Hand-over note after the visit to the server maker

They need a tray that carries one 2.5-inch drive into a rack server's bay. A technician must be able to swap it from the aisle with the server running, with one hand and no tool. Fixing a drive into the tray may take a screwdriver. Volume: 300,000 trays a year.

- **Drive:** SFF-8201, 69.6 to 70.1 mm wide, up to 100.45 long, 7 to 15 thick. Screws may enter thin drives by 2.0 mm at most.
- **Bay (fixed):** 16.9 mm pitch, no dividers at the front, 76.4 to 76.9 mm clear height. Tracks are 11.5 to 11.9 mm wide on one side and 13.8 to 14.2 on the other. At the narrower track a 2 mm bar crosses the mouth, with a 4.5 mm slot behind it. The bar's rear edge lies 110.9 mm ahead of the seated drive's plug end. The tray may bear on it.
- **Forces:** the plug takes 25 N to mate; the hand should need no more than 15 N. The tray must help over at least the last 3 mm in and the first 3 mm out. Releasing it takes 8 N at most. People will push or haul on a stuck drive with 40 N, and nothing may break. No rattle.
- **Cooling:** 8 W from the drive, front air, 15 K rise.
- **Interference:** air openings 5 mm across at most. Metal contact with the neighbours or cage at least every 10 mm round the front, made before the plug touches, 5 mm short of home.
- **Lights:** two LEDs on the backplane, 1.5 to 2.0 mm behind the plug end, must show at the front. The tray gets no power.
- **Mass:** 35 g empty at most. Plastics to UL 94 V-0.
- **Cost:** 2.50 euros ex works, with screws.

Our works stamps sheet metal and moulds plastics. It can't mould plastic round metal, and has about two minutes of hand work for each tray.

# The design

**What the bay leaves us**

The smallest bay is 76.4 mm high and the widest drive 70.1 mm, so both sides together have 6.3 mm for structure, screw heads and the light's way. Along the tray, the longest drive starts 15.35 mm behind the front face. Latch, handle and shielding must fit ahead of that.

The hard load is the 40 N on a stuck drive, not the 25 N plug.

**Carrying the drive in 6.3 mm**

1. *A folded steel U, with plastic where it slides.* An all-plastic tray would still need a metal front for shielding, and its screws would clamp plastic that creeps. The frame is stainless 304, 0.5 mm thick, its legs 70.3 mm apart. At 1 mm, the legs alone (about 2,100 mm²) would add 8 g and take the tray to 39 g, over the limit.

2. *Separate rails, staked on.* Moulding them round the steel is ruled out by our works, and screwing them on would add six fasteners and their hand work to a 2.50 euro tray. Each PC-ABS rail has three pegs, melted over inside dimples 0.5 mm deep, so the heads stay clear of the drive. The hinge rail is 1.4 mm thick. The button rail is 3.4 mm, because it also carries the light. Total height is 76.1 mm.

3. *Screws that clamp steel.* Each screw has a shoulder that bears on the leg, 1.3 mm below the head's top. The screw enters the drive by 3.7 - 1.3 - 0.5 = 1.9 mm. The rear holes are slots, which take up tolerance.

4. *Bowed edges against rattle.* Each rail edge has a rib 21 mm long and 1.1 mm thick, bowed out by 1 mm, with a slit behind it. Pressed in by 0.3 mm, it sees about 12 x 2,400 x 1.1 x 0.3 / 21² = 22 MPa in plain bending, and somewhat more because it is an arch; PC-ABS yields at about 55 MPa but creeps, so the pressure left after years in warm air has to be tested.

**Pulling in and pushing out**

5. *A cam lever along the front.* A fixed handle would pass the full 25 N to the hand, against the 15 N allowed. The lever is gripped about 46 mm from its pin, and its lug first meets the bar about 7.7 mm from it, at a slant: a ratio of 6 on the lug, and about 5 along the tray. The plug then costs the hand about 5 N at most, before friction and springs.

6. *A tooth for the way out.* It pushes on the front of the same bar. With the lever open at 54 degrees, the tooth reaches 2.8 mm behind the pin; at home the bar's front is 2.1 mm ahead of it. That gives 4.9 mm of travel, and the lug draws the tray in over the same distance.

7. *A steel fork for the pin.* Hauling with 40 N puts 40 x 46 / 6.55 = 280 N on the tooth, and about 320 N on the pin with the hand's own pull. If the bezel carried this, its lowest 2.2 mm stud could see 320 / 3.8 = 84 MPa, more than PC-ABS bears. So two ears of the hinge leg hold the pin.

8. *A hardened pin.* The hub's ribs press 3.2 mm from the middle and the ears hold at 6.95 mm. Without help from the bezel, the 2 mm pin sees 160 x 3.75 / 0.785 = 760 MPa. Hardened stainless 420 takes that.

9. *Glass-filled PPS for the lever.* Pushing with 40 N against a plug that won't mate puts 40 x 46 / 7.7 = 240 N on the lug, which is 5 mm wide and 3.35 mm thick at its root. Plain bending is 240 x 3.5 / 9.35 = 90 MPa, so its working face runs into the hub with a 2 mm radius. In that curve I expect about 120 MPa, which is all that glass-filled PBT bears, and a thicker lug has no room ahead of the bezel's floor. So the lever is V-0 PPS with 40% glass, which bears about 190 MPa: 190 / 120 = 1.6. It costs more and is more brittle.

**One-handed release**

10. *A rocking button above the lever.* Its trunnions lie below the pressed face, so a straight push turns it. The hook sits about 5 mm ahead of them and laps the catch by 1.2 mm; 14 degrees lift it by 5 x sin 14° = 1.2 mm. The frame stops it at 19 degrees.

11. *A torsion spring round the pin.* It throws the released lever out by an estimated 10 degrees or more. That is 46 x sin 10° = 8 mm at the tip, enough for a finger.

**Letting air through and keeping radio noise in**

12. *Honeycomb in the web.* The cells are 3.2 mm across flats and 3.6 mm across their rounded corners, with 0.6 mm bridges. 8 W at 15 K needs 0.44 l/s, and the 28 cells have about 200 mm², so the air passes at about 2.2 m/s.

13. *Sprung fingers.* Conductive foam would be scuffed whenever a neighbour slides past. Nine fingers of 0.1 mm stainless 301 stand at 7.6 mm pitch on one long side. The other side is a flat land for the next tray's fingers. At 16.9 mm pitch each is pressed in by 0.5 mm. A clip with two more fingers reaches the cage at the button end.

**Light without power**

14. *Two polycarbonate pipes.* LEDs in the tray would need a supply. The pipes are 1.2 mm square, lie in channels of the button rail, and end in two windows above the button.

**Making 300,000 a year**

- Frame: progressive die. Bridges of 1.2 thicknesses, bend radii of one thickness, carriers on the flat web.
- EMI spring and clip: progressive dies. Bend radii of four thicknesses in the hard strip.
- Bezel: PC-ABS, drafted 0.6 degrees; side pins core the hinge holes.
- Rails: PC-ABS in two-plate moulds, with seats, slits and channels along the pull.
- Lever: PPS, in a mould kept at about 140 °C, with slides for the bore, the catch's throat and the gap between tooth and lug.
- Button: PC-ABS in a two-plate mould, cored from behind.
- Light pipes: polished cavities, gated on a side tab so that no scar lies on the end faces.
- Hinge pin: headed from 2 mm wire, knurled, hardened.
- Springs: wound from stainless wire.
- Bought in: the pin, the wire springs and four shouldered M3 screws with locking patch.

**Order of assembly**

1. Lay the button rail in a nest, channels up. Press in the light pipes, lower the frame on and add the hinge rail; stake both rails.
2. Slide on the end clip and hook the EMI spring over the web.
3. Lay the bezel face down, put in the button and its spring, and bring frame and bezel together.
4. Insert the lever spring and lever. Press in the pin, which lines the bezel up with the fork, then stake the four studs.
5. Check latching, release and light in a gauge bay. Pack with four loose screws.

**Check against the brief**

- Drive: met nominally. 0.2 mm spare on the widest and on the longest.
- Screw entry: met nominally, 1.9 mm.
- Bay height: met nominally, 0.3 mm spare. Tolerances of folds, rails and screws have yet to be worked out against these spares; the screw's is 0.1 mm. Pitch: met, 15.5 mm of rigid width. Tracks: met, each bow is pressed in by 0.1 to 0.3 mm.
- Rattle: to be tested. The bows take up the play across the tracks at one place, 40 mm behind the front, and the 0.3 to 0.8 mm in height is sprung only at the front, by the end clip. The rails still need further bows and a spring in height near their tips.
- Hand force: to be tested; estimated 9 N.
- Assisted travel: met, 4.9 mm both ways.
- Release force: to be tested; estimated 3 to 5 N.
- 40 N on a stuck drive: to be tested, with no margin at the fork and the opening stop. I expect about 0.1 mm of set in the fork, and the lever's opening stop may dent from 35 N. A thicker fork would mean thicker legs, where the drive has 0.2 mm to spare. So broader ears must be worked out, as must the tooth's root under 280 N, and the stop's land must grow until 40 N doesn't dent it. The lug has a margin of 1.6, but its PPS is brittle, so the test must include knocks.
- Cooling: to be tested for pressure loss.
- Air openings: met in the honeycomb, 3.6 mm. The lug's notch is 5.6 mm wide, though, and the light pipes pass gaps about 6 mm wide; both can leak noise. A further leg of the end clip must part each pipe's gap, and a smaller notch must be worked out together with the lug's strength.
- Contact every 10 mm: met along the long sides, at 7.6 mm. Missed at the hinge end, where the lug swings and there is no finger, and round both corners at the button end, with 10 to 12 mm of open seam. Before release, sprung contacts must close these gaps to 10 mm at most; where those at the hinge end can bear, clear of the slot behind the bar, has to be worked out, and so has what can carry those at the corners, above the steel flanges.
- Contact before the plug: met on the finger side, where the fingers reach the neighbour's flange about 8 mm short of home. Missed on the land side with thin drives: the next tray's fingers touch the land only about 2.5 mm short. A 15 mm drive's lid touches them earlier. A longer land alone won't do: it would have to grow back by 2.5 mm, and the longest drive is about 1.2 mm behind it. Before release, fingers and land must be reshaped so that both sides touch at least 5 mm short with any drive, and every finger still bears on metal at home.
- Lights: path and LED gap of 0.5 to 1.0 mm met; brightness to be tested.
- Mass: met, 31 g.
- V-0: not shown. The grades are specified, but their ratings must hold at each piece's thinnest wall; the clear pipes are only 1.2 mm.
- Cost: not costed; quotes are needed before release. Staking in place of fasteners and stamped parts serve it, but the pin and wire springs must be bought in like the screws.
- Two minutes of hand work: to be tested.

The model below doesn't have the changes due before release yet: the extra sprung contacts, rear springs and clip legs are missing, and the fingers, land, notch, fork and opening stop aren't reshaped.

design.py (build123d, millimetres) builds the pieces and their assembly, and ends with product, the parts list, where each made piece names the folder of its shop programs. Its other words: bodies: what moves as one, the first standing still; joins: how the copies of a body hold; joints: a tree, each at 0 in the pose drawn; after: joints that move first; holds_by: the pair that keeps a setting, or hand, or load; stops: copies that meet at the end of a range; springs: their two ends; order: each copy with the way it comes from, and how far; show: about six seconds of the product at work; stands: false if it is held, hung or bolted down; mounted: what a wall, door or bench holds; set: formed after fitting; beside: lies by the product; part_of: the larger machine; yearly: how many are made in a year; spec: the ratings, loads, sizes and flows of such a product; tools: tool points with their payload.

FILE: design.py
"""2.5-inch hot-swap drive tray. x: across the tray, y: from the bezel's face to the rail tips, z: up from the hinge rail's outer face."""
from math import asin, atan2, cos, degrees, hypot, radians, sin, tan

from build123d import *


# Drive seat, to SFF-8201: 69.85 +-0.25 wide, M3 side holes 76.6 apart and 3 above the drive's bottom; a 15 mm drive lies centred behind the bezel
DRIVE_GAP, DRIVE_BOTTOM, DRIVE_T = 70.3, 7.4, 15
HOLE_UP, HOLE_Y, HOLE_PITCH = 3, 25.2, 76.6
SCREW_X, SCREW_Y = DRIVE_BOTTOM - HOLE_UP, (HOLE_Y, HOLE_Y + HOLE_PITCH)
SCREW_D, SCREW_L, SCREW_HEAD, SCREW_HOLE = 3, 3.7, 4.6, 3.2  # the screws enter the drive 1.9; the standard allows 2 in a 7 mm drive
COLLAR_D, COLLAR_Z = 4, 1.3  # a shoulder under each head clamps the steel leg to the drive, and leaves the plastic unloaded
SLOT_PLAY = 0.6  # the rear holes of legs and rails are slots

# Mouldings
DRAFT, INSIDE_R = 0.6, 0.4

# Bezel
BEZEL_W, BEZEL_D, BEZEL_FOOT, BEZEL_TOP, BEZEL_EDGE = 14.8, 10.5, 0.5, 75, 0.6
HEAD_D, HEAD_Z = 2.3, 55.3
TROUGH_W, TROUGH_TOP, FLOOR_Y = 11.8, 69.4, 8.5
BOSS_X, BOSS_Z, HUB_WAY = 4.4, (11, 20), 8.6  # the cheeks are thicker round the pin
HATCH_W, HATCH_Z = 11.6, (50.3, 65.4)  # the button goes in from behind
VENT_W, VENT_H, VENT_MID, VENT_BAR = 10.8, 13, 31.6, 4.4
WINDOW_X, WINDOW_Z, WINDOW_W, WINDOW_H, FUNNEL = 3.2, 72.3, 3, 1.4, 0.3
REBATE_X, REBATE_Y = 6.8, 3.8
LAND_W, LAND_DEPTH = 4.8, 0.2
POCKET_W, POCKET_Y, POCKET_Z = 12, 1.4, (70.7, 74)  # room for the light pipes
LEDGE_X, LEDGE_Y, LEDGE_Z, LEDGE_H = 4.2, 3.7, 50.4, 1.2  # the button rests here, and the catch is led in between
STUD_Z, STUD_D, STUD_HOLE, STUD_HEAD = (11.4, VENT_MID, 48.6, 67.4), 2.2, 2.45, (3.6, 0.9)  # heat stakes

# Steel frame
SHEET, SHEET_R = 0.5, 0.5
HINGE_RAIL_T, BUTTON_RAIL_T = 1.4, 3.4
LEG_Z = (HINGE_RAIL_T + SHEET, HINGE_RAIL_T + SHEET + DRIVE_GAP)
WEB_BACK = BEZEL_D + SHEET
WEB_Z = (LEG_Z[0] + SHEET_R, LEG_Z[1] - SHEET_R)
LEG_Y = (WEB_BACK + SHEET_R, 113)
LEG_X, LEG_FAR_X, LEG_FLARE_Y = DRIVE_BOTTOM - SHEET_R, (-2.7, -4.2), (15.8, 16.8, 22)
FLANGE_X, FLANGE_Y, FLANGE_Z = 6.9, 4, (12.4, 68.8)
# Two ears stand up from the hinge leg as a fork round the bezel's foot: they take the cam's force from the pin straight into the leg
FORK_X, FORK_R, FORK_Y, FORK_TOP, FORK_HOLE = 6.7, 2, (11.8, 15), 8.4, 2.1
ROOT_X = (FORK_X - SHEET_R, 5.4)
TAB_Y, TAB_ROOT, TAB_TIP, TAB_H = 25.6, 7.4, 3.4, 8
CELL, CELL_PITCH, CELL_ROWS = 3.2, 3.8, 4
NOTCH_W, NOTCH_Y, NOTCH_Z = 5.6, 13.5, 5.6  # clears the lever's lug
POST_HOLE, POST_H = 2.3, 0.8  # a collar that stands in the button spring
PEG_D, PEG_HOLE, DIMPLE_D, DIMPLE_H, DIMPLE_PLAY = 1.5, 1.75, 2.8, 0.5, 0.25
HINGE_PEGS, PIP, PIP_D = ((0.5, 18.8), (-0.2, 108.8), (SCREW_X, 108.8)), (4.8, 21), 1
BUTTON_PEGS = ((SCREW_X, 19.2), (SCREW_X, 63), (SCREW_X, 108.2))

# Rails; the bay's tracks are the server maker's own, with 0.3 to 0.8 of play in z, and press each bow in by 0.1 to 0.3
RAIL_Z = LEG_Z[1] + SHEET
RAIL_X, RAIL_FAR_X, RAIL_ROOT_X, RAIL_END, RAIL_NECK = DRIVE_BOTTOM, (LEG_FAR_X[0], -5), 7.3, 118, (-6.5, 24)
PARTING = 0.6  # from a rail's inner face; its sides are drafted both ways from there
TIP_L, TIP_TAPER, TIP_NOTCH, TIP_R, RAIL_LEAD = 4, 0.5, (5, 0.9), 0.8, 0.35
BOW_Y, BOW_L, BOW_H, BOW_T, SLIT_W = 40, 21, 1, 1.1, 0.8
SEAT_R, SEAT_MOUTH, SEAT_T, SEAT_PLAY = 2.6, 7.6, 1.1, 0.1
DECK_Y, DECK_Z, KEEPER_W, KEEPER_GAP = 17.4, 74.85, 2.2, 0.2
FOOT_X, FOOT_Z, FOOT_Y = 5.7, 70.8, (12.6, 15.5)
GROOVE_X, GROOVE_W, GROOVE_Y = 3.5, 2.1, ((31, 60), (66, 97))  # thins the button rail

# Light pipes
PIPE_W, PIPE_H, PIPE_R, PIPE_PLAY, PIPE_END = 1.2, 1.2, 8, 0.1, 116.8
PIPE_X, PIPE_JOG, PIPE_NOSE_Y, PIPE_SHOULDER = (-1.6, 0.75), (12, 19), 0.4, 0.7
KEY_Y, KEY_L, KEY_W = (58, 54.5), 2.5, 0.5  # a tab on each pipe takes the gate, and sticks in a notch of the rail

# EMI springs: at a bay pitch of 16.9 the next tray's land presses each finger in by 0.5, with 0.2 to 0.7 N
FOIL, FOIL_R = 0.1, 0.4
FINGERS, FINGER_W, FINGER_PITCH, FINGER_MID = 9, 3.7, 7.6, 36.3
SPINE_X, SPINE_TOP, STRAP_W, SPRING_VENT_W, SPRING_VENT_Y = 7.2, 69.5, 4.2, 10.2, (12, 13.9)
FINGER_SEAT, BASE_Y, FAR_X = FLANGE_X + SHEET + FOIL / 2, WEB_BACK + FOIL / 2, DRIVE_BOTTOM - DRIVE_T + FOIL / 2
FINGER_PATH = [(0, BASE_Y), (6.4, BASE_Y), (6.4, 15.1), (7.7, 15.1), (9.8, 12.2), (FINGER_SEAT, 5.4), (FINGER_SEAT, 3.4)]
FAR_PATH = [(0, BASE_Y), (FAR_X, BASE_Y), (FAR_X, 13.2), (FAR_X + 0.5, 14.1)]  # a land for the next tray's fingers, flush with the drive's lid
BEADS, BEAD_W, BEAD_H = ((4.8, 3), (2.1, 0.6)), 0.6, 0.1  # rib and pip: distance from the peak, length
CLIP_X, CLIP_W, CLIP_FLARE, CLIP_FLARE_Y = 3.35, 3.5, 1.5, (12.4, 16.4)
STEM_W, EYE_D, BAR_Y = 2.2, 4, (11.3, 12.4)  # the clip hangs on the top stud and touches the frame
CLIP_SEAT = DECK_Z + FOIL / 2
CLIP_PATH = [(BEZEL_D - FOIL / 2, STUD_Z[-1] - EYE_D / 2), (BEZEL_D - FOIL / 2, CLIP_SEAT), (17, CLIP_SEAT), (17, CLIP_SEAT + 1), (11.3, 77.2), (5.4, CLIP_SEAT), (4.4, CLIP_SEAT)]

# Lever, shut, about its pin
HINGE, OPEN = (5, 5.2), 54
PIN_D, PIN_L, PIN_HEAD, PIN_KNURL, PIN_HOLE, PIN_BORE = 2, 14.6, (3, 0.4), 2.6, 1.95, 2.2  # knurled under its head, and pressed into the cheeks
FACE_Y, PLATE_Y, BEAM_Y, LEVER_TIP = -4.7, -2.8, 1.1, 49.6
BEAM_W, CHANNEL_W, CHANNEL_Z, TIP_W, EAR_Z, NICK = 7.2, 4.4, (-2.7, 41), 14.4, (43.6, 46.4), 1
HUB_W, HUB_R, HUB_Z, SHOULDER_Z = 8.4, 3.2, (-4.2, 3.6), 5.8
HEEL, HEEL_R = [(FACE_Y, -2.6), (-5.8, -7.1), (PLATE_Y, HUB_Z[0])], 0.3
HEEL_STOP = [(PLATE_Y + 0.3, -2.2), (PLATE_Y, -2.6), HEEL[2]]  # relief and land: the heel meets the cheeks far from the pin
SCOOP = [(BEAM_Y, 31.4), (-0.7, 36.8), (-1.5, 42.6)]
CATCH_RIB, CATCH_LEAD, CATCH_SKIN = 1.6, 1, 0.6  # its back edges are bevelled, to find their way between the button's arms
CATCH = [(0.9, 46), (2.9, 48), (0.1, 50.4), (-0.2, 50.4), (-0.95, 48.8), (PLATE_Y, 46.4)]
# The heel's tooth and the lug straddle a bar, 2 wide, between the bay's mouth and its slot: they push the tray out 4.9 and draw it in again
TOOTH = [(-3.2, HUB_Z[0]), (-3.65, -6.35), (-5.3, -6.35), (FACE_Y, HUB_Z[0])]
LUG_W, LUG, LUG_R = 5, [(-0.15, HUB_Z[0]), (0.1, -8.7), (1.8, -8.7), (HUB_R, -4.8)], 0.6
LUG_ROOT_R = 2  # the lug's working face runs into the hub in a wide curve
TOOTH_W, TOOTH_ROOT_R, KNUCKLE_R = 8, 1.3, 3  # the tooth spans both ribs of the hub; it and the beam run into the hub in curves
WIRE, COIL_R, COIL_PITCH, COILS = 0.6, 2.1, 0.65, 5
SPRING_LEG = 8  # one leg lies in the lever's channel, one on the bezel's floor

# Button, about its trunnions, which lie well below its face, so that a straight push turns it
PIVOT, PRESS = (9.3, 52.2), 19
TRUNNION_D, TRUNNION_L, TRUNNION_SLOT = 2.2, 13.5, 2.4
BUTTON_W, BUTTON_WALL, BUTTON_EDGE = 11.2, 1.3, 0.5
BUTTON_FACE, BUTTON_BACK, HOOD_Z = [(-9.7, 12.7), (-8.5, 3.2)], -7.7, 10.2
ARM_FOOT = [(y, LEDGE_Z - PIVOT[1] + (PIVOT[0] + y - FLOOR_Y) * tan(radians(DRAFT))) for y in (-5.6, -4.4)]  # it stands on the ledge, well ahead of the trunnions
HOOK = [(-5.35, 2.2), (-4.65, 3.7), (-4.65, 4.3)]  # it laps the catch by 1.2; the lever's pull passes just above the trunnions and keeps it down
SPRING_Y, SPRING_Z, SPRING_D, SPRING_WIRE, SPIGOT_D = -5.8, 7.3, 4, 0.4, 2.8
SPRING_L = BEZEL_D - PIVOT[0] - SPRING_Y


def front(y):
    """A plane across the tray at depth y, looking at the aisle."""
    return Plane.XZ.offset(-y)


def band(width, low, high, x=0, radius=0, mode=Mode.ADD):
    """A rectangle from low to high, centred on x."""
    with Locations((x, (low + high) / 2)):
        if radius:
            RectangleRounded(width, high - low, radius, mode=mode)
        else:
            Rectangle(width, high - low, mode=mode)


def both_sides(half):
    """An outline from its right half."""
    return [*half, *[(-x, y) for x, y in reversed(half)]]


def outline(points, radius=0, mode=Mode.ADD):
    with BuildSketch() as sketch:
        with BuildLine():
            Polyline(points, close=True)
        make_face()
        if radius:
            fillet(sketch.vertices(), radius)
    add(sketch.sketch, mode=mode)


def turned(point, angle, about=(0, 0)):
    c, s = cos(radians(angle)), sin(radians(angle))
    return about[0] + point[0] * c - point[1] * s, about[1] + point[0] * s + point[1] * c


def strip(path, thickness, radius):
    """The section of a strip that is bent along its middle line."""
    with BuildSketch() as section:
        with BuildLine():
            FilletPolyline(path, radius=radius + thickness / 2)
        trace(line_width=thickness)
    return section.sketch.clean()


def drafted(sketch, depth, angle=DRAFT):
    """A flat sketch drawn out along z; it narrows as it goes."""
    solids = [Solid.extrude(face, (0, 0, depth)) for face in sketch.faces()]
    return [s.draft(s.faces().sort_by(Axis.Z)[1:-1], Plane.XY.offset(sketch.center().Z), angle if depth > 0 else -angle) for s in solids]


def bezel_trough():
    with BuildPart() as trough:
        with BuildSketch(front(HEAD_D)):
            outline(both_sides([(BOSS_X, -5), (BOSS_X, BOSS_Z[0]), (TROUGH_W / 2, BOSS_Z[1]), (TROUGH_W / 2, TROUGH_TOP)]))
        extrude(amount=HEAD_D - FLOOR_Y, taper=DRAFT)
        # The floor's end slopes, to stop the open lever's hub
        stop = [turned((HUB_R, z), OPEN, HINGE) for z in (0, LUG[-1][1])]
        with BuildSketch(Plane.YZ):
            outline([*stop, (stop[1][0], -5), (stop[0][0], -5)])
        extrude(amount=HUB_WAY / 2, both=True)
    return trough.part


def bezel_nose():
    """What the cheeks give way to the lever's heel; its land is the opening stop."""
    radius = HINGE[0] - HEAD_D
    stop = [turned(point, OPEN, HINGE) for point in HEEL_STOP]
    with BuildPart() as nose:
        with BuildSketch(Plane.YZ):
            with BuildLine():
                arc = CenterArc(HINGE, radius, 180, OPEN)
                Polyline(arc @ 1, *stop, (stop[-1][0], -30), (0, -30), (0, HINGE[1]), arc @ 0)
            make_face()
        extrude(amount=40, both=True)
    return nose.part


def light_pocket():
    """The room for the light pipes, with a funnel to each window."""
    with BuildPart() as pocket:
        with BuildSketch(front(BEZEL_D)):
            band(POCKET_W, *POCKET_Z, radius=INSIDE_R)
        extrude(amount=BEZEL_D - POCKET_Y, taper=DRAFT)
        with BuildSketch(front(POCKET_Y)), Locations((-WINDOW_X, WINDOW_Z), (WINDOW_X, WINDOW_Z)):
            Rectangle(WINDOW_W + 2 * FUNNEL, WINDOW_H + 2 * FUNNEL)
        extrude(amount=FUNNEL, taper=45)
    return pocket.part


def fork_face(play=0):
    """An ear of the hinge fork in y and z, from the end of its bend."""
    with BuildSketch() as ear:
        with BuildLine():
            nose = CenterArc(HINGE, FORK_R + play, 110, 152)
            Polyline(nose @ 1, (FORK_Y[0], WEB_Z[0] - play), (FORK_Y[1], WEB_Z[0] - play), (FORK_Y[1], WEB_Z[0] + 1),
                     (FORK_Y[0], FORK_TOP + 2 * play), (FLOOR_Y, FORK_TOP + play), nose @ 0)
        make_face()
    return ear.sketch


def make_bezel(staked=True):
    with BuildPart() as bezel:
        with BuildSketch(front(HEAD_D)) as body:
            band(BEZEL_W, BEZEL_FOOT, BEZEL_TOP)
            fillet(body.vertices().group_by(Axis.Y)[-1], BEZEL_EDGE + 0.2)
        extrude(amount=HEAD_D - BEZEL_D, taper=DRAFT)
        with BuildSketch(front(HEAD_D)) as head:
            band(BEZEL_W, HEAD_Z, BEZEL_TOP)
            fillet(head.vertices(), BEZEL_EDGE + 0.2)
        extrude(amount=HEAD_D)
        fillet(bezel.edges().group_by(Axis.Y)[0], BEZEL_EDGE)
        add([bezel_trough(), bezel_nose()], mode=Mode.SUBTRACT)
        # Bevelled opening round the button
        with BuildSketch(front(HEAD_D)):
            band(TROUGH_W, HEAD_Z - 1, TROUGH_TOP)
        extrude(amount=HEAD_D, mode=Mode.SUBTRACT)
        with BuildSketch(Plane.XY.offset(HEAD_Z - 1)):
            outline(both_sides([(TROUGH_W / 2 + BEZEL_EDGE, 0), (TROUGH_W / 2, 2 * BEZEL_EDGE)]))
        extrude(amount=TROUGH_TOP - HEAD_Z + 1, mode=Mode.SUBTRACT)
        # Vents and the button's hatch
        with BuildSketch(front(FLOOR_Y)):
            with Locations((0, VENT_MID)), GridLocations(0, VENT_H + VENT_BAR, 1, 2):
                RectangleRounded(VENT_W, VENT_H, INSIDE_R)
            band(HATCH_W, *HATCH_Z)
        extrude(amount=FLOOR_Y - BEZEL_D, mode=Mode.SUBTRACT)
        # Ledges for the button, with a funnel for the catch
        with BuildSketch(front(FLOOR_Y)):
            for side in (1, -1):
                band(2.2, LEDGE_Z - LEDGE_H, LEDGE_Z, side * (LEDGE_X + 1.1))
        extrude(amount=FLOOR_Y - HEAD_D, taper=DRAFT)
        with BuildSketch(Plane.XY.offset(LEDGE_Z)):
            outline(both_sides([(HATCH_W / 2, HEAD_D), (LEDGE_X, LEDGE_Y)]))
        extrude(amount=-LEDGE_H, mode=Mode.SUBTRACT)
        # Rebates for the frame's flanges, and lands for the end fingers
        with BuildSketch(front(BEZEL_D)):
            for side in (1, -1):
                band(2, FLANGE_Z[0] - 0.3, FLANGE_Z[1] + 0.3, side * (REBATE_X + 1))
                band(LAND_W, BEZEL_TOP - LAND_DEPTH, BEZEL_TOP + 2, side * (KEEPER_W + LAND_W) / 2)
        extrude(amount=BEZEL_D - REBATE_Y, taper=DRAFT, mode=Mode.SUBTRACT)
        corners = [e for e in bezel.edges().group_by(Axis.Y)[-1] if e.length > 50 and abs(e.center().X) > HATCH_W / 2 + 0.5]
        chamfer(corners, 0.25)
        # Seats for the fork's ears
        with BuildPart(mode=Mode.SUBTRACT):
            with BuildSketch(front(BEZEL_D)):
                for side in (1, -1):
                    band(2, 0, FLANGE_Z[0], side * (FORK_X + 0.9))
            extrude(amount=BEZEL_D - HEAD_D, taper=DRAFT)
            with BuildSketch(Plane.YZ):
                add(fork_face(0.1))
            extrude(amount=BEZEL_W, both=True, mode=Mode.INTERSECT)
        # Light windows, and a recess for the end clip's eye
        add(light_pocket(), mode=Mode.SUBTRACT)
        with BuildSketch(front(HEAD_D)), Locations((-WINDOW_X, WINDOW_Z), (WINDOW_X, WINDOW_Z)):
            Rectangle(WINDOW_W, WINDOW_H)
        extrude(amount=HEAD_D, mode=Mode.SUBTRACT)
        with BuildSketch(front(BEZEL_D)):
            band(EYE_D + 0.4, HATCH_Z[1] - 1, BEZEL_TOP)
        extrude(amount=FOIL, mode=Mode.SUBTRACT)
        # Pin hole, and trunnion slots that the frame's web closes
        with BuildSketch(Plane.YZ):
            with Locations(HINGE):
                Circle(PIN_HOLE / 2)
            with Locations((PIVOT[0] + 1, PIVOT[1])):
                SlotCenterToCenter(2, TRUNNION_SLOT)
        extrude(amount=BEZEL_W, both=True, mode=Mode.SUBTRACT)
        # Studs, moulded with a lead-in, and heat-staked over the EMI spring
        places, seat, (head, height) = [(0, z) for z in STUD_Z], WEB_BACK + FOIL, STUD_HEAD
        with BuildSketch(front(BEZEL_D - FOIL)), Locations(*places):
            Circle(STUD_D / 2)
        extrude(amount=BEZEL_D - FOIL - seat - (0 if staked else height * (head / STUD_D) ** 2))
        if staked:
            with BuildSketch(front(seat)), Locations(*places):
                Circle(head / 2)
            extrude(amount=-height)
        else:
            chamfer(bezel.edges().group_by(Axis.Y)[-1], 0.3)
    return bezel.part


def cells():
    """The honeycomb's holes, as corner lists; the outer ones end at the vent's edge."""
    found = []
    for row in range(-CELL_ROWS, CELL_ROWS + 1):
        for column in ((-1.5, -0.5, 0.5, 1.5) if row % 2 else (-1, 0, 1)) if row else ():
            x, z = column * CELL_PITCH, VENT_MID + row * CELL_PITCH * cos(radians(30))
            corners = [turned((0, CELL / 2 / cos(radians(30))), 60 * k, (x, z)) for k in range(6)]
            if abs(column) > 1:
                side, inner = column / 1.5, abs(x) - CELL / 2
                corners = [(side * u, z + way * (CELL / 2 + u - inner) * tan(radians(30))) for u, way in ((inner, -1), (VENT_W / 2, -1), (VENT_W / 2, 1), (inner, 1))]
            found.append(corners)
    return found


def web_face():
    with BuildSketch() as web:
        root = FLANGE_X - SHEET_R
        outline(both_sides([(NOTCH_W / 2, NOTCH_Z), (NOTCH_W / 2, WEB_Z[0]), (ROOT_X[0], WEB_Z[0]), (ROOT_X[0], FLANGE_Z[0]), (root, FLANGE_Z[0]),
                            (root, FLANGE_Z[1]), (ROOT_X[1], FLANGE_Z[1]), (ROOT_X[1], WEB_Z[1])]))
    return web.sketch


def bow(x, side, rise=BOW_H):
    """The bulge on a rail's edge at x."""
    with BuildSketch() as bulge:
        with BuildLine():
            arc = ThreePointArc((x, BOW_Y - BOW_L / 2), (x + side * rise, BOW_Y), (x, BOW_Y + BOW_L / 2))
            Line(arc @ 1, arc @ 0)
        make_face()
    return bulge.sketch


def rail_tip(left, right, end):
    """A rail's tapered and notched end, from right to left."""
    mid, (width, depth) = (left + right) / 2, TIP_NOTCH
    return [(right, end - TIP_L), (right - TIP_TAPER, end), (mid + width / 2, end), (mid + width / 2 - depth, end - depth),
            (mid - width / 2 + depth, end - depth), (mid - width / 2, end), (left + TIP_TAPER, end), (left, end - TIP_L)]


def screw_holes(width, mode=Mode.ADD):
    """A round hole for the front screw, a slot for the rear one."""
    with Locations((SCREW_X, SCREW_Y[0])):
        Circle(width / 2, mode=mode)
    with Locations((SCREW_X, SCREW_Y[1])):
        SlotCenterToCenter(SLOT_PLAY, width, rotation=90, mode=mode)


def leg_face(n):
    """The flat of the hinge leg (0) or the button leg (1), out to where the bends of its tab and ears begin."""
    root, far = ROOT_X[n], LEG_FAR_X[n]
    with BuildSketch() as leg:
        outline([(-root, LEG_Y[0]), (root, LEG_Y[0]), (root, LEG_FLARE_Y[0]), (LEG_X, LEG_FLARE_Y[1]),
                 *rail_tip(far, LEG_X, LEG_Y[1]), (far, LEG_FLARE_Y[2]), (-root, LEG_FLARE_Y[0])])
        fillet(leg.vertices().filter_by_position(Axis.Y, LEG_Y[1] - 1, LEG_Y[1] + 1), TIP_R)
        if n == 0:
            band(NOTCH_W, 0, NOTCH_Y, mode=Mode.SUBTRACT)
            add(bow(far, -1, BOW_H * 0.6))
    return leg.sketch

def tab_face():
    """A drive tab, from the end of its bend."""
    with BuildSketch() as tab:
        outline(both_sides([(TAB_ROOT / 2, 0), (TAB_ROOT / 2, 1.5), (TAB_TIP / 2, TAB_H - SHEET_R)]))
        fillet(tab.vertices().group_by(Axis.Y)[-1], 0.4)
    return tab.sketch


def dimple(top):
    return Solid.make_cone(top / 2 + DIMPLE_H, top / 2, DIMPLE_H)

def make_frame():
    half = SHEET / 2
    flange, fork = FLANGE_X + half, FORK_X + half
    with BuildPart() as frame:
        # Web with its honeycomb, the flanges that lie in the bezel's cheeks, and the button spring's collar
        with BuildSketch(front(WEB_BACK)):
            add(web_face())
        extrude(amount=SHEET)
        with BuildSketch(Plane.XY.offset(FLANGE_Z[0])):
            add(strip([(-flange, FLANGE_Y), (-flange, BEZEL_D + half), (flange, BEZEL_D + half), (flange, FLANGE_Y)], SHEET, SHEET_R))
        extrude(amount=FLANGE_Z[1] - FLANGE_Z[0])
        with BuildSketch(front(BEZEL_D)), Locations((0, PIVOT[1] + SPRING_Z)):
            Circle((POST_HOLE + SHEET) / 2)
        extrude(amount=POST_H)
        with BuildSketch(front(WEB_BACK)):
            for cell in cells():
                outline(cell, SHEET / 2)
            with Locations([(0, z) for z in STUD_Z]):
                Circle(STUD_HOLE / 2)
            with Locations((0, PIVOT[1] + SPRING_Z)):
                Circle(POST_HOLE / 2)
        extrude(amount=SHEET + POST_H, mode=Mode.SUBTRACT)
        for n, (z, inward, places) in enumerate(zip(LEG_Z, (1, -1), (HINGE_PEGS, BUTTON_PEGS))):
            middle, turn = z - inward * half, z + inward * SHEET_R
            # Leg and its bend
            with BuildSketch(Plane.XY.offset(middle)):
                add(leg_face(n))
            extrude(amount=half, both=True)
            with BuildSketch(Plane.YZ):
                add(strip([(BEZEL_D + half, turn + inward), (BEZEL_D + half, middle), (LEG_Y[0] + 1, middle)], SHEET, SHEET_R))
            extrude(amount=ROOT_X[n], both=True)
            # Tab that carries the drive's bottom
            with BuildSketch(front(TAB_Y)):
                add(strip([(LEG_X - 0.5, middle), (DRIVE_BOTTOM + half, middle), (DRIVE_BOTTOM + half, turn + inward)], SHEET, SHEET_R))
            extrude(amount=TAB_ROOT / 2, both=True)
            with BuildSketch(Plane((DRIVE_BOTTOM + half, TAB_Y, turn), (0, 1, 0), (inward, 0, 0))):
                add(tab_face())
            extrude(amount=half, both=True)
            # Dimples that keep the rail's staked heads off the drive
            with Locations(Plane((0, 0, z - inward * SHEET), (1, 0, 0), (0, 0, -inward))), Locations([(x, -inward * y) for x, y in places]):
                add(dimple(DIMPLE_D))
                add(dimple(DIMPLE_D).moved(Pos(0, 0, -SHEET)), mode=Mode.SUBTRACT)
                Hole(PEG_HOLE / 2, 1)
        # Hinge fork
        with BuildSketch(front(FORK_Y[1])):
            add(strip([(-fork, WEB_Z[0] + 0.5), (-fork, LEG_Z[0] - half), (fork, LEG_Z[0] - half), (fork, WEB_Z[0] + 0.5)], SHEET, SHEET_R))
        extrude(amount=FORK_Y[1] - FORK_Y[0])
        with BuildSketch(Plane.YZ.offset(fork), Plane.YZ.offset(-fork)):
            add(fork_face())
            with Locations(HINGE):
                Circle(FORK_HOLE / 2, mode=Mode.SUBTRACT)
        extrude(amount=half, both=True)
        with BuildSketch():
            screw_holes(SCREW_HOLE)
        extrude(amount=RAIL_Z, mode=Mode.SUBTRACT)
        with BuildSketch():
            band(NOTCH_W, 0, NOTCH_Y)
            with Locations(PIP):
                Circle(PIP_D / 2)
        extrude(amount=NOTCH_Z, mode=Mode.SUBTRACT)
    return frame.part


def rail_body(far, shoulder, end, thickness):
    """A rail on its inner face, z outward. Each edge has a bowed spring, freed by a slit of its own length; two seats take the screws."""
    reach = (BOW_L - SLIT_W) / 2
    with BuildPart() as rail:
        with BuildSketch(Plane.XY.offset(PARTING)) as plan:
            outline([(RAIL_X, BEZEL_D), *rail_tip(far, RAIL_X, end), (far, RAIL_NECK[1]), (RAIL_NECK[0], shoulder + 3), (-RAIL_ROOT_X, shoulder), (-RAIL_ROOT_X, BEZEL_D)])
            fillet([v for v in plan.vertices() if v.Y > end - 1], TIP_R)
            for x, side in ((far, -1), (RAIL_X, 1)):
                add(bow(x, side))
                slit = [(x + side * (BOW_H * (1 - (2 * y / BOW_L) ** 2) - BOW_T - SLIT_W / 2), BOW_Y + y) for y in (-reach, 0, reach)]
                SlotArc(Edge.make_three_point_arc(*slit), SLIT_W, mode=Mode.SUBTRACT)
        add([*drafted(plan.sketch, thickness - PARTING), *drafted(plan.sketch, -PARTING)])
        # Recesses, open to the drive's bottom side, and countersinks that the heads only trap
        with BuildSketch(Plane.XY.offset(thickness)) as recesses:
            screw_holes(2 * SEAT_R)
            for y, half in zip(SCREW_Y, (SEAT_R, SEAT_R + SLOT_PLAY / 2)):
                outline([(SCREW_X, y - half), (RAIL_X + 1, y - SEAT_MOUTH / 2), (RAIL_X + 1, y + SEAT_MOUTH / 2), (SCREW_X, y + half)])
        add(drafted(recesses.sketch, SEAT_T - thickness), mode=Mode.SUBTRACT)
        with BuildSketch(Plane.XY.offset(SEAT_T)) as cones:
            screw_holes(SCREW_HEAD + 2 * SEAT_PLAY)
        add(drafted(cones.sketch, (COLLAR_D - SCREW_HEAD) / 2, 45), mode=Mode.SUBTRACT)
        with BuildSketch() as bores:
            screw_holes(COLLAR_D + 2 * SEAT_PLAY)
        extrude(bores.sketch, SEAT_T, mode=Mode.SUBTRACT)
    return rail.part


def pegs(places, staked):
    """Sinks a seat for each of the frame's dimples into a rail, with a peg in it; each place looks into the rail."""
    head = DIMPLE_H - 0.05
    with BuildPart() as peg:
        with BuildSketch(Plane.XY.offset(DIMPLE_H)):
            Circle(PEG_D / 2)
        extrude(amount=-SHEET - (0 if staked else head * (DIMPLE_D / PEG_D) ** 2))
        if staked:
            with BuildSketch(Plane.XY.offset(DIMPLE_H - SHEET)):
                Circle(DIMPLE_D / 2)
            extrude(amount=-head)
    with Locations(places):
        add(dimple(DIMPLE_D + DIMPLE_PLAY), mode=Mode.SUBTRACT)
        add(peg.part)


def make_hinge_rail(staked=True):
    with BuildPart() as rail:
        add(mirror(rail_body(RAIL_FAR_X[0], FORK_Y[1], LEG_Y[1], HINGE_RAIL_T), Plane.XY.offset(HINGE_RAIL_T / 2), mode=Mode.PRIVATE))
        # Two prongs pass the lug and butt against the bezel's foot; the seats are open, since the screws bear on the steel
        with BuildSketch():
            band(NOTCH_W, 0, NOTCH_Y, radius=INSIDE_R)
            for y in SCREW_Y:
                outline([(SCREW_X, y), (RAIL_X + 1, y - SEAT_MOUTH / 2), (RAIL_X + 1, y + SEAT_MOUTH / 2)])
        extrude(amount=HINGE_RAIL_T, mode=Mode.SUBTRACT)
        # Lead-ins at both ends
        with BuildSketch(Plane.YZ):
            outline([(LEG_Y[1] - 2, 0), (LEG_Y[1], 0), (LEG_Y[1], RAIL_LEAD)])
            outline([(BEZEL_D, 0), (FORK_Y[1], 0), (BEZEL_D, RAIL_LEAD)])
        extrude(amount=BEZEL_W, both=True, mode=Mode.SUBTRACT)
        pegs([Location((x, y, HINGE_RAIL_T), (180, 0, 0)) for x, y in HINGE_PEGS], staked)
        with BuildSketch(Plane.XY.offset(HINGE_RAIL_T)), Locations(PIP):
            Circle(PIP_D / 2 - 0.1)
        extrude(amount=SHEET - 0.05)
    return rail.part


def pipe_run(n, play, end):
    """The way of the status (0) or activity (1) pipe, from its window's line into the rail, with its tab."""
    x, out = PIPE_X[n], 2 * n - 1
    with BuildSketch() as run:
        add(strip([(out * WINDOW_X, BEZEL_D - 1), (out * WINDOW_X, PIPE_JOG[0]), (x, PIPE_JOG[1]), (x, end)], PIPE_W + 2 * play, PIPE_R))
        band(2 * KEY_W + 8 * play, KEY_Y[n] - KEY_L / 2, KEY_Y[n] + KEY_L / 2, x - out * (PIPE_W / 2 + 4 * play))
    return run.sketch


def rail_hollows():
    """What is cored out of the button rail's inner face: pipe channels, thinning grooves, the end clip's way, the tip's lead-in."""
    with BuildPart() as hollows:
        with BuildSketch(Plane.XY.offset(RAIL_Z), mode=Mode.PRIVATE) as channels:
            for n in (0, 1):
                add(pipe_run(n, PIPE_PLAY, RAIL_END + 1))
                band(GROOVE_W, *GROOVE_Y[n], GROOVE_X, 1)
        add(drafted(channels.sketch, PIPE_H + PIPE_PLAY))
        with BuildSketch(Plane.XY.offset(RAIL_Z)):
            band(STEM_W + 0.4, BEZEL_D - 1, BAR_Y[1] + 0.2)
        extrude(amount=DECK_Z + KEEPER_GAP - RAIL_Z, taper=DRAFT)
        with BuildSketch(Plane.YZ):
            outline([(RAIL_END - 2, RAIL_Z), (RAIL_END + 1, RAIL_Z), (RAIL_END + 1, RAIL_Z + 1.8), (RAIL_END, RAIL_Z + 1.8)])
        extrude(amount=BEZEL_W, both=True)
    return hollows.part


def make_button_rail(staked=True):
    with BuildPart() as rail:
        add(Pos(0, 0, RAIL_Z) * rail_body(RAIL_FAR_X[1], DECK_Y, RAIL_END, BUTTON_RAIL_T))
        # Feet that straddle the frame and butt against the bezel
        with BuildSketch(Plane.YZ.offset(FOOT_X), Plane.YZ.offset(0.05 - RAIL_ROOT_X)):
            outline([(BEZEL_D, RAIL_Z), (BEZEL_D, FOOT_Z), (FOOT_Y[0], FOOT_Z), (FOOT_Y[0] + 0.8, RAIL_Z - 0.6), (FOOT_Y[1], RAIL_Z)])
        extrude(amount=RAIL_ROOT_X - FOOT_X - 0.05, dir=(1, 0, 0))
        # Deck for the end clip, with a keeper between its fingers
        with BuildSketch(Plane.XY.offset(DECK_Z)):
            band(2 * BEZEL_W, 0, DECK_Y)
            band(KEEPER_W, 0, DECK_Y, mode=Mode.SUBTRACT)
        extrude(amount=BUTTON_RAIL_T, mode=Mode.SUBTRACT)
        add(rail_hollows(), mode=Mode.SUBTRACT)
        pegs([(x, y, RAIL_Z) for x, y in BUTTON_PEGS], staked)
    return rail.part


def pipe_underside():
    """A light pipe's underside: it drops from the rail to the window."""
    return [(PIPE_END, RAIL_Z), (BEZEL_D - 0.5, RAIL_Z), (HEAD_D + 1, WINDOW_Z - PIPE_H / 2), (PIPE_NOSE_Y, WINDOW_Z - PIPE_H / 2)]


def make_light_pipe(n):
    nose, out = WINDOW_W - 0.2, 2 * n - 1
    with BuildPart() as pipe:
        with BuildSketch(Plane.XY.offset(LEG_Z[1] - 1)):
            add(pipe_run(n, 0, PIPE_END))
            band(nose, PIPE_NOSE_Y, BEZEL_D - 0.1, out * WINDOW_X)
            band(nose, POCKET_Y + 0.1, BEZEL_D - 0.1, out * (WINDOW_X + PIPE_SHOULDER))
        extrude(amount=BUTTON_RAIL_T)
        with BuildSketch(Plane.YZ):
            outline([*pipe_underside(), *[(y, z + PIPE_H) for y, z in reversed(pipe_underside())]])
        extrude(amount=BEZEL_W, both=True, mode=Mode.INTERSECT)
    return pipe.part


def make_status_pipe():
    return make_light_pipe(0)


def make_activity_pipe():
    return make_light_pipe(1)


def finger_heights():
    return [FINGER_MID + (k - (FINGERS - 1) / 2) * FINGER_PITCH for k in range(FINGERS)]


def spring_vents():
    """The EMI spring is open between the straps that the studs hold."""
    return [(low + STRAP_W / 2, high - STRAP_W / 2) for low, high in zip(STUD_Z, STUD_Z[1:])]


def bead(length, sunk):
    """An embossed rib on z = 0, along x, or the hollow under it."""
    with BuildPart() as rib:
        with BuildSketch(Plane.XY.offset(-FOIL if sunk else 0)):
            if length > BEAD_W:
                SlotOverall(length + 2 * BEAD_H, BEAD_W + 2 * BEAD_H)
            else:
                Circle(BEAD_W / 2 + BEAD_H)
        extrude(amount=BEAD_H, taper=45)
    return rib.part


def make_emi_spring():
    tongue = finger_heights()[0]
    foot, strap = tongue - FINGER_W / 2, STUD_Z[0] - STRAP_W / 2
    peak, toe = Vector(FINGER_PATH[4]), Vector(FINGER_PATH[5])
    slope = (toe - peak).normalized()
    outward = Vector(-slope.Y, slope.X)
    with BuildPart() as spring:
        # The base, a wall back to the spine, and fingers from the spine forward; on the far side, the land
        with BuildSketch(Plane.XY.offset(foot)):
            add(strip(FINGER_PATH, FOIL, FOIL_R))
        extrude(amount=SPINE_TOP - foot)
        with BuildSketch(Plane.XY.offset(tongue)):
            add(strip(FAR_PATH, FOIL, FOIL_R))
        extrude(amount=SPINE_TOP - tongue)
        # Below the last strap the land runs on as a tongue outside the fork's ear, for the next tray's lowest finger
        with BuildSketch(front(WEB_BACK + FOIL + FOIL_R)):
            band(BEZEL_W, 0, strap, -BEZEL_W / 2)
        extrude(amount=1, mode=Mode.SUBTRACT)
        with BuildSketch(front(WEB_BACK)):
            for low, high in [(0, strap), *spring_vents()]:
                band(SPRING_VENT_W, low, high)
        extrude(amount=1, both=True, mode=Mode.SUBTRACT)
        with BuildSketch(Plane.YZ):
            for low, high in spring_vents():
                band(SPRING_VENT_Y[1] - SPRING_VENT_Y[0], low, high, sum(SPRING_VENT_Y) / 2)
        extrude(amount=SPINE_X, mode=Mode.SUBTRACT)
        with BuildSketch(Plane.YZ.offset(SPINE_X)):
            band(40, 0, BEZEL_TOP)
            for z in finger_heights():
                band(40, z - FINGER_W / 2, z + FINGER_W / 2, mode=Mode.SUBTRACT)
        extrude(amount=BEZEL_W, mode=Mode.SUBTRACT)
        for along, length in BEADS:
            places = [Plane(peak + slope * along + outward * FOIL / 2 + (0, 0, z), slope, outward).location for z in finger_heights()]
            with Locations(places):
                add(bead(length, False))
                add(bead(length, True), mode=Mode.SUBTRACT)
        with Locations(front(WEB_BACK)), Locations([(0, z) for z in STUD_Z]):
            Hole(STUD_HOLE / 2, 1)
    return spring.part


def make_end_clip():
    with BuildPart() as clip:
        with BuildSketch(Plane.YZ):
            add(strip(CLIP_PATH, FOIL, FOIL_R))
        extrude(amount=BEZEL_W, both=True)
        # Two fingers on a bar; they widen toward their fold
        with BuildSketch(Plane.XY.offset(HATCH_Z[0])):
            edge = CLIP_X + CLIP_W / 2
            outline(both_sides([(edge, 0), (edge, CLIP_FLARE_Y[0]), (edge + CLIP_FLARE, CLIP_FLARE_Y[1]), (edge + CLIP_FLARE, DECK_Y)]))
        extrude(amount=BEZEL_TOP, mode=Mode.INTERSECT)
        with BuildSketch(Plane.XY.offset(DECK_Z + FOIL + 0.01)):
            band(2 * CLIP_X - CLIP_W, 0, DECK_Y)
        extrude(amount=5, mode=Mode.SUBTRACT)
        with BuildSketch(Plane.XY.offset(DECK_Z - 1)):
            band(2 * CLIP_X - CLIP_W, BAR_Y[1], DECK_Y)
            band(2 * CLIP_X - CLIP_W, 0, FLOOR_Y)
        extrude(amount=2, mode=Mode.SUBTRACT)
        # Stem with an eye for the bezel's top stud
        with BuildSketch(front(BAR_Y[0])):
            band(BEZEL_W, 0, DECK_Z + 2 * FOIL)
            band(STEM_W, STUD_Z[-1], BEZEL_TOP + 1, mode=Mode.SUBTRACT)
            with Locations((0, STUD_Z[-1])):
                Circle(EYE_D / 2, mode=Mode.SUBTRACT)
                Circle(STUD_HOLE / 2)
        extrude(amount=BAR_Y[0] - FLOOR_Y, mode=Mode.SUBTRACT)
    return clip.part


def make_lever():
    plate, wide = PLATE_Y - FACE_Y, BEZEL_W / 2
    with BuildPart() as lever:
        # Hub, lug, beam and catch, seen from the side, then drafted from the plate
        with BuildSketch(Plane.YZ) as side:
            with BuildLine():
                Polyline(*CATCH, (PLATE_Y, HUB_Z[0]), *LUG, (HUB_R, 0))
                knuckle = CenterArc((0, 0), HUB_R, 0, 55)
                Polyline(knuckle @ 1, (BEAM_Y, HUB_Z[1]), SCOOP[0])
                ThreePointArc(SCOOP)
                Line(SCOOP[-1], CATCH[0])
            make_face()
            fillet(side.vertices().group_by(Axis.Y)[0], LUG_R)
            fillet(side.vertices().sort_by_distance(LUG[0])[0], LUG_ROOT_R)
            fillet(side.vertices().sort_by_distance((BEAM_Y, HUB_Z[1]))[0], KNUCKLE_R)
        extrude(amount=wide, both=True)
        with BuildSketch(front(PLATE_Y)):
            outline(both_sides([(LUG_W / 2, LUG[1][1] - 1), (LUG_W / 2, HUB_Z[0]), (HUB_W / 2, HUB_Z[0]), (HUB_W / 2, HUB_Z[1]), (BEAM_W / 2, SHOULDER_Z), (BEAM_W / 2, LEVER_TIP + 2)]))
        extrude(amount=-7, taper=DRAFT, mode=Mode.INTERSECT)
        # Channel that takes the torsion spring, the coring between the catch's two ramps, and their bevels
        with BuildSketch(front(HUB_R)):
            band(CHANNEL_W, *CHANNEL_Z, radius=INSIDE_R)
        extrude(amount=HUB_R - PLATE_Y, taper=DRAFT, mode=Mode.SUBTRACT)
        with BuildSketch(front(CATCH_SKIN)):
            band(BEAM_W - 2 * CATCH_RIB, CATCH[1][1] + 0.2, LEVER_TIP + 2, radius=INSIDE_R)
        extrude(amount=-3, mode=Mode.SUBTRACT)
        with BuildSketch(Plane.XY.offset(SCOOP[2][1])):
            for side in (1, -1):
                outline([(side * BEAM_W / 2, CATCH[1][0] - 1.5 * CATCH_LEAD), (side * BEAM_W / 2, CATCH[1][0]), (side * (BEAM_W / 2 - CATCH_LEAD), CATCH[1][0])][::side])
        extrude(amount=10, dir=(0, 0, 1), mode=Mode.SUBTRACT)
        # Face plate with the heel, and the grip at its tip
        with BuildPart():
            with BuildSketch(Plane.YZ) as section:
                outline([*HEEL, (PLATE_Y, LEVER_TIP), (FACE_Y, LEVER_TIP)])
                fillet(section.vertices().group_by(Axis.Y)[-1], plate * 0.4)
                fillet(section.vertices().group_by(Axis.Y)[0], HEEL_R)
            extrude(amount=wide, both=True)
            with BuildSketch(front(0)):
                outline(both_sides([(wide, HEEL[1][1] - 1), (wide, HUB_Z[1]), (BEAM_W / 2, SHOULDER_Z), (BEAM_W / 2, SCOOP[2][1]), (wide, EAR_Z[0]), (wide, EAR_Z[1]),
                                    (TIP_W / 2 - NICK, EAR_Z[1]), (TIP_W / 2 - NICK, EAR_Z[1] + NICK), (TIP_W / 2, EAR_Z[1] + NICK), (TIP_W / 2, LEVER_TIP + 1)]), INSIDE_R)
            extrude(amount=7, mode=Mode.INTERSECT)
        # Tooth behind the heel, which meets the bay's bar squarely
        with BuildSketch(Plane.YZ) as tooth:
            outline([*TOOTH[::-1], (TOOTH[0][0] + TOOTH_ROOT_R, HUB_Z[0]), (PLATE_Y, CHANNEL_Z[0])])
            fillet(tooth.vertices().sort_by_distance(TOOTH[0])[0], TOOTH_ROOT_R)
            fillet(tooth.vertices().sort_by_distance(TOOTH[1])[0], LUG_R)
        extrude(amount=TOOTH_W / 2, both=True)
        with Locations(Plane.YZ):
            Hole(PIN_BORE / 2, wide)
    return lever.part


def button_sides():
    """The room between the button's sides, which are drafted from its trunnions forward."""
    with BuildPart() as sides:
        with BuildSketch():
            outline(both_sides([(BUTTON_W / 2 - 0.1, BUTTON_FACE[0][0]), (BUTTON_W / 2, 0), (BUTTON_W / 2, 2)]))
        extrude(amount=40, both=True)
    return sides.part

def make_button():
    stop = turned((BEZEL_D - PIVOT[0], HOOD_Z + BUTTON_WALL + 0.3), PRESS)
    with BuildPart() as button:
        # Its underside is a ramp, which throws out a catch that has not hooked
        with BuildSketch(Plane.YZ) as side:
            with BuildLine():
                hub = CenterArc((0, 0), TRUNNION_D / 2, -90, 90 + PRESS)
                Polyline(hub @ 1, stop, *BUTTON_FACE, HOOK[0], *ARM_FOOT, hub @ 0)
            make_face()
            fillet(side.vertices().sort_by(Axis.X)[:2], BUTTON_EDGE)
        extrude(amount=BUTTON_W, both=True)
        add(button_sides(), mode=Mode.INTERSECT)
        # Cored from behind: there stay two arms beside the catch, the hook, and a hood whose end stops the button on the frame
        with BuildPart(mode=Mode.SUBTRACT):
            with BuildSketch(front(TRUNNION_D)):
                band(BUTTON_W - 2 * BUTTON_WALL + 0.1, -TRUNNION_D, HOOD_Z, radius=INSIDE_R)
            extrude(amount=TRUNNION_D - BUTTON_BACK, taper=DRAFT)
            with BuildSketch(Plane.YZ):
                outline([*HOOK, (BUTTON_BACK, HOOK[-1][1] + 0.1), (BUTTON_BACK, HOOK[0][1])])
            extrude(amount=BUTTON_W, both=True, mode=Mode.SUBTRACT)
        # Crossed ribs and a spigot for the spring
        with BuildSketch(front(BUTTON_BACK)):
            band(1, HOOK[-1][1], HOOD_Z)
            band(BUTTON_W - 1, SPRING_Z - 0.5, SPRING_Z + 0.5)
        extrude(amount=BUTTON_BACK - SPRING_Y)
        with BuildSketch(front(BUTTON_BACK)), Locations((0, SPRING_Z)):
            Circle(SPIGOT_D / 2)
        extrude(amount=BUTTON_BACK - SPRING_Y - 1.2, taper=3)
        with Locations(Plane.YZ), Locations([(0, 0, side * (TRUNNION_L / 2 - 1)) for side in (1, -1)]):
            Cylinder(TRUNNION_D / 2, 2)
    return button.part


def splay(reach):
    """How far a torsion leg leans out for its tip to touch a wall that far from the pin."""
    return degrees(asin((reach - WIRE / 2) / hypot(COIL_R, SPRING_LEG)) - atan2(COIL_R, SPRING_LEG))


LEAN = splay(FLOOR_Y - HINGE[0])
WOUND = 360 * COILS + 180 - LEAN - splay(-PLATE_Y) - OPEN
COIL_L = COIL_PITCH * WOUND / 360
SPRING_TIPS = [(COIL_R, -SPRING_LEG, -COIL_L / 2), (*turned((COIL_R, SPRING_LEG), WOUND), COIL_L / 2)]


def make_lever_spring():
    with BuildPart() as spring:
        with BuildLine():
            coil = Helix(COIL_PITCH, COIL_L, COIL_R, (0, 0, -COIL_L / 2))
        with BuildSketch(Plane(coil @ 0, z_dir=coil % 0)):
            Circle(WIRE / 2)
        sweep(is_frenet=True)
        ends = spring.faces().filter_by(GeomType.PLANE).sort_by(Axis.Z)
        for end, root, tip in zip(ends, (coil @ 0, coil @ 1), SPRING_TIPS):
            extrude(end, SPRING_LEG, dir=(Vector(tip) - root).normalized())
    return spring.part


def make_button_spring():
    with BuildPart() as spring:
        with BuildSketch():
            Circle(SPRING_D / 2)
            Circle(SPRING_D / 2 - SPRING_WIRE, mode=Mode.SUBTRACT)
        extrude(amount=SPRING_L)
    return spring.part


def pin_profile():
    """The hinge pin's half section, from its head to its tip."""
    (head, height), r = PIN_HEAD, PIN_D / 2
    return [(0, -height), (head / 2, -height), (head / 2, 0), (r, 0), (r, PIN_L - 0.2), (r - 0.2, PIN_L), (0, PIN_L)]


def make_hinge_pin():
    with BuildPart() as pin:
        with BuildSketch(Plane.XZ):
            outline(pin_profile())
        revolve(axis=Axis.Z)
    return pin.part


def make_drive_screw():
    head, collar, shank = SCREW_HEAD / 2, COLLAR_D / 2, SCREW_D / 2
    with BuildPart() as screw:
        with BuildSketch(Plane.XZ):
            outline([(0, 0), (head, 0), (head, -0.2), (collar, collar - head - 0.2), (collar, -COLLAR_Z), (shank, -COLLAR_Z),
                     (shank, 0.3 - SCREW_L), (shank - 0.3, -SCREW_L), (0, -SCREW_L)])
        revolve(axis=Axis.Z)
        with BuildSketch():  # hexalobular socket T8
            Circle(1.2)
            with PolarLocations(1.3, 6):
                Circle(0.45, mode=Mode.SUBTRACT)
        extrude(amount=-1.1, mode=Mode.SUBTRACT)
    return screw.part


LIFT = 2.98
TRAY = Location((0, 0, LIFT))
COIL = TRAY * Plane((0, *HINGE), (0, cos(radians(LEAN)), -sin(radians(LEAN))), (-1, 0, 0)).location
SCREW_TILT = degrees(atan2((SCREW_HEAD - SCREW_D) / 2, SCREW_L - 0.5))
SCREW_YAW, LOOSE_SCREWS = -25, ((-24, 110), (-16, 106.5), (-25.5, 99), (-16.5, 95))


def at(y, z, x=0):
    return [x, y, z + LIFT]


if __name__ == "__main__":
    screw = make_drive_screw()
    assembly = Compound(children=[
        TRAY * make_frame(),  # Frame-1
        TRAY * make_bezel(),  # Bezel-1
        TRAY * make_button_rail(),  # Button rail-1
        TRAY * make_hinge_rail(),  # Hinge rail-1
        TRAY * make_status_pipe(),  # Status light pipe-1
        TRAY * make_activity_pipe(),  # Activity light pipe-1
        TRAY * make_emi_spring(),  # EMI spring-1
        TRAY * make_end_clip(),  # EMI end clip-1
        Location(at(*HINGE), (OPEN, 0, 0)) * make_lever(),  # Lever-1
        Location(at(*HINGE, -FORK_X - SHEET), (0, 90, 0)) * make_hinge_pin(),  # Hinge pin-1
        COIL * make_lever_spring(),  # Lever spring-1
        Location(at(*PIVOT)) * make_button(),  # Button-1
        Location(at(BEZEL_D, PIVOT[1] + SPRING_Z), (90, 0, 0)) * make_button_spring(),  # Button spring-1
        *[Pos(x, y, turned((0.2, SCREW_HEAD / 2), SCREW_TILT)[1]) * Rot(0, 0, SCREW_YAW) * Rot(90 - SCREW_TILT, 0, 0) * screw for x, y in LOOSE_SCREWS],  # Drive screw
    ])

THUMB = 40  # N, on the lever, its stops and the latch; shutting it on a plug of 25 takes about 9
CAM = 8 * THUMB  # N, on the pin, when that force meets a stuck drive
BLACK = {"material": "PC-ABS V0", "finish": "#22252c plastic"}
CLEAR = {"material": "PC V0", "finish": "clear"}
SPRINGY = {"material": "stainless spring steel 301", "finish": "stainless steel", "flexible": True}
LEG_TIPS = [list((COIL * Pos(p)).position) for p in SPRING_TIPS]
product = {
    "name": "2.5-inch hot-swap drive tray",
    "yearly": 300000,
    "part_of": "rack server",
    "stands": False,
    "mounted": ["Button rail-1", "Hinge rail-1"],
    "beside": [f"Drive screw-{n}" for n in (1, 2, 3, 4)],  # until a drive is fitted
    "pieces": {
        "Frame": {"folder": "frame", "material": "stainless steel 304", "finish": "stainless steel"},
        "Bezel": {"folder": "bezel", **BLACK, "set": True},
        "Button rail": {"folder": "button_rail", **BLACK, "set": True},
        "Hinge rail": {"folder": "hinge_rail", **BLACK, "set": True},
        "Lever": {"folder": "lever", **BLACK, "material": "PPS-GF40 V0"},
        "Button": {"folder": "button", **BLACK},
        "Status light pipe": {"folder": "status_pipe", **CLEAR},
        "Activity light pipe": {"folder": "activity_pipe", **CLEAR},
        "EMI spring": {"folder": "emi_spring", **SPRINGY},
        "EMI end clip": {"folder": "end_clip", **SPRINGY},
        "Lever spring": {"folder": "lever_spring", **SPRINGY},
        "Button spring": {"folder": "button_spring", "material": "stainless spring steel 301", "finish": "stainless steel"},
        "Hinge pin": {"folder": "hinge_pin", "material": "stainless steel 420", "finish": "stainless steel"},
        "Drive screw": {"bought": "countersunk drive-tray screw M3 x 3.7, head 4.6, shoulder 4, hexalobular T8, nickel plated, with locking patch", "material": "steel", "finish": "nickel", "grams": 0.25,
                        "threads": [{"male": True, "d": SCREW_D, "pitch": 0.5, "from": [0, 0, -COLLAR_Z], "to": [0, 0, -SCREW_L]}]},
    },
    "bodies": {"tray": ["Frame-1"], "lever": ["Lever-1"], "button": ["Button-1"]},
    "joins": [["Button rail-1", "Frame-1", "stake"], ["Hinge rail-1", "Frame-1", "stake"], ["Bezel-1", "Frame-1", "stake"], ["Bezel-1", "EMI spring-1", "stake"],
              ["Hinge pin-1", "Bezel-1", "press"]],
    "joints": [
        {"name": "lever", "type": "hinge", "on": "tray", "moves": "lever", "at": at(*HINGE), "axis": [-1, 0, 0], "range": [0, OPEN],
         "after": {"button": PRESS}, "holds_by": ["Button-1", "Lever-1"]},  # only opening needs the button: in shutting, the catch lifts it
        {"name": "button", "type": "hinge", "on": "tray", "moves": "button", "at": at(*PIVOT), "axis": [-1, 0, 0], "range": [0, PRESS]},
    ],
    "stops": [
        {"joint": "lever", "at": 0, "between": ["Lever-1", "Bezel-1"]},
        {"joint": "lever", "at": OPEN, "between": ["Lever-1", "Bezel-1"]},
        {"joint": "button", "at": 0, "between": ["Button-1", "Bezel-1"]},
        {"joint": "button", "at": PRESS, "between": ["Button-1", "Frame-1"]},
    ],
    "springs": [
        {"copy": "Lever spring-1", "from": ["tray", LEG_TIPS[0]], "to": ["lever", LEG_TIPS[1]]},
        {"copy": "Button spring-1", "from": ["tray", at(BEZEL_D, PIVOT[1] + SPRING_Z)], "to": ["button", at(PIVOT[0] + SPRING_Y, PIVOT[1] + SPRING_Z)]},
    ],
    "order": [
        {"put": ["Button rail-1"]},  # in a nest, its channels up
        {"put": ["Status light pipe-1", "Activity light pipe-1"], "from": [0, 0, -1], "travel": 10},
        {"put": ["Frame-1"], "from": [0, 0, -1], "travel": 10},
        {"put": ["Hinge rail-1"], "from": [0, 0, -1], "travel": 10},
        {"put": ["EMI end clip-1"], "from": [0, -1, 0], "travel": 25},
        {"put": ["EMI spring-1"], "path": [[0, 5, 0], [25, 0, 0]]},
        {"group": "front", "steps": [  # in a nest, face down; the frame is lowered on to it
            {"put": ["Bezel-1"]},
            {"put": ["Button-1"], "from": [0, 1, 0], "travel": 20},
            {"put": ["Button spring-1"], "from": [0, 1, 0], "travel": 15},
        ]},
        {"put": ["@front"], "from": [0, -1, 0], "travel": 25},
        {"put": ["Lever spring-1"], "from": [0, -1, 0], "travel": 20},
        {"put": ["Lever-1"], "from": [0, -cos(radians(OPEN)), -sin(radians(OPEN))], "travel": 30},
        {"put": ["Hinge pin-1"], "from": [-1, 0, 0], "travel": 20},  # it lines the bezel up with the fork; then the studs are staked
        {"put": [f"Drive screw-{n}" for n in (1, 2, 3, 4)], "from": [0, 0, 1], "travel": 10},
    ],
    "show": [
        {"move": {"lever": OPEN - 8}, "seconds": 1.4},
        {"move": {"lever": OPEN - 6, "button": PRESS - 3}, "seconds": 0.3},
        {"move": {"lever": OPEN}, "seconds": 0.4},
        {"move": {"button": 0}, "seconds": 0.2},
        {"move": {"lever": OPEN}, "seconds": 1.3},
        {"move": {"button": PRESS}, "seconds": 0.8},
        {"move": {"lever": 0}, "seconds": 0.8},
        {"move": {"button": 0}, "seconds": 0.6},
    ],
    "spec": {
        "mates": [["Frame-1", "drive 2.5 bay"]],
        "swap": {"pull": [0, -1, 0], "grip": "Lever-1", "release": "button", "tools": False},
        "air": {"in": [0, -1, 0], "watts": 8, "rise": 15},  # the drive's heat; the tray takes no power
        "loads": [{"joint": "lever", "newtons": THUMB}, {"joint": "button", "newtons": THUMB},
                  {"on": "Lever-1", "newtons": THUMB, "way": [0, -1, 0], "at": at(*turned((PLATE_Y, EAR_Z[0]), OPEN, HINGE))},
                  {"on": "Hinge pin-1", "newtons": CAM, "way": [0, -1, 0], "at": at(*HINGE)}],
        "grams": 31,
    },
}
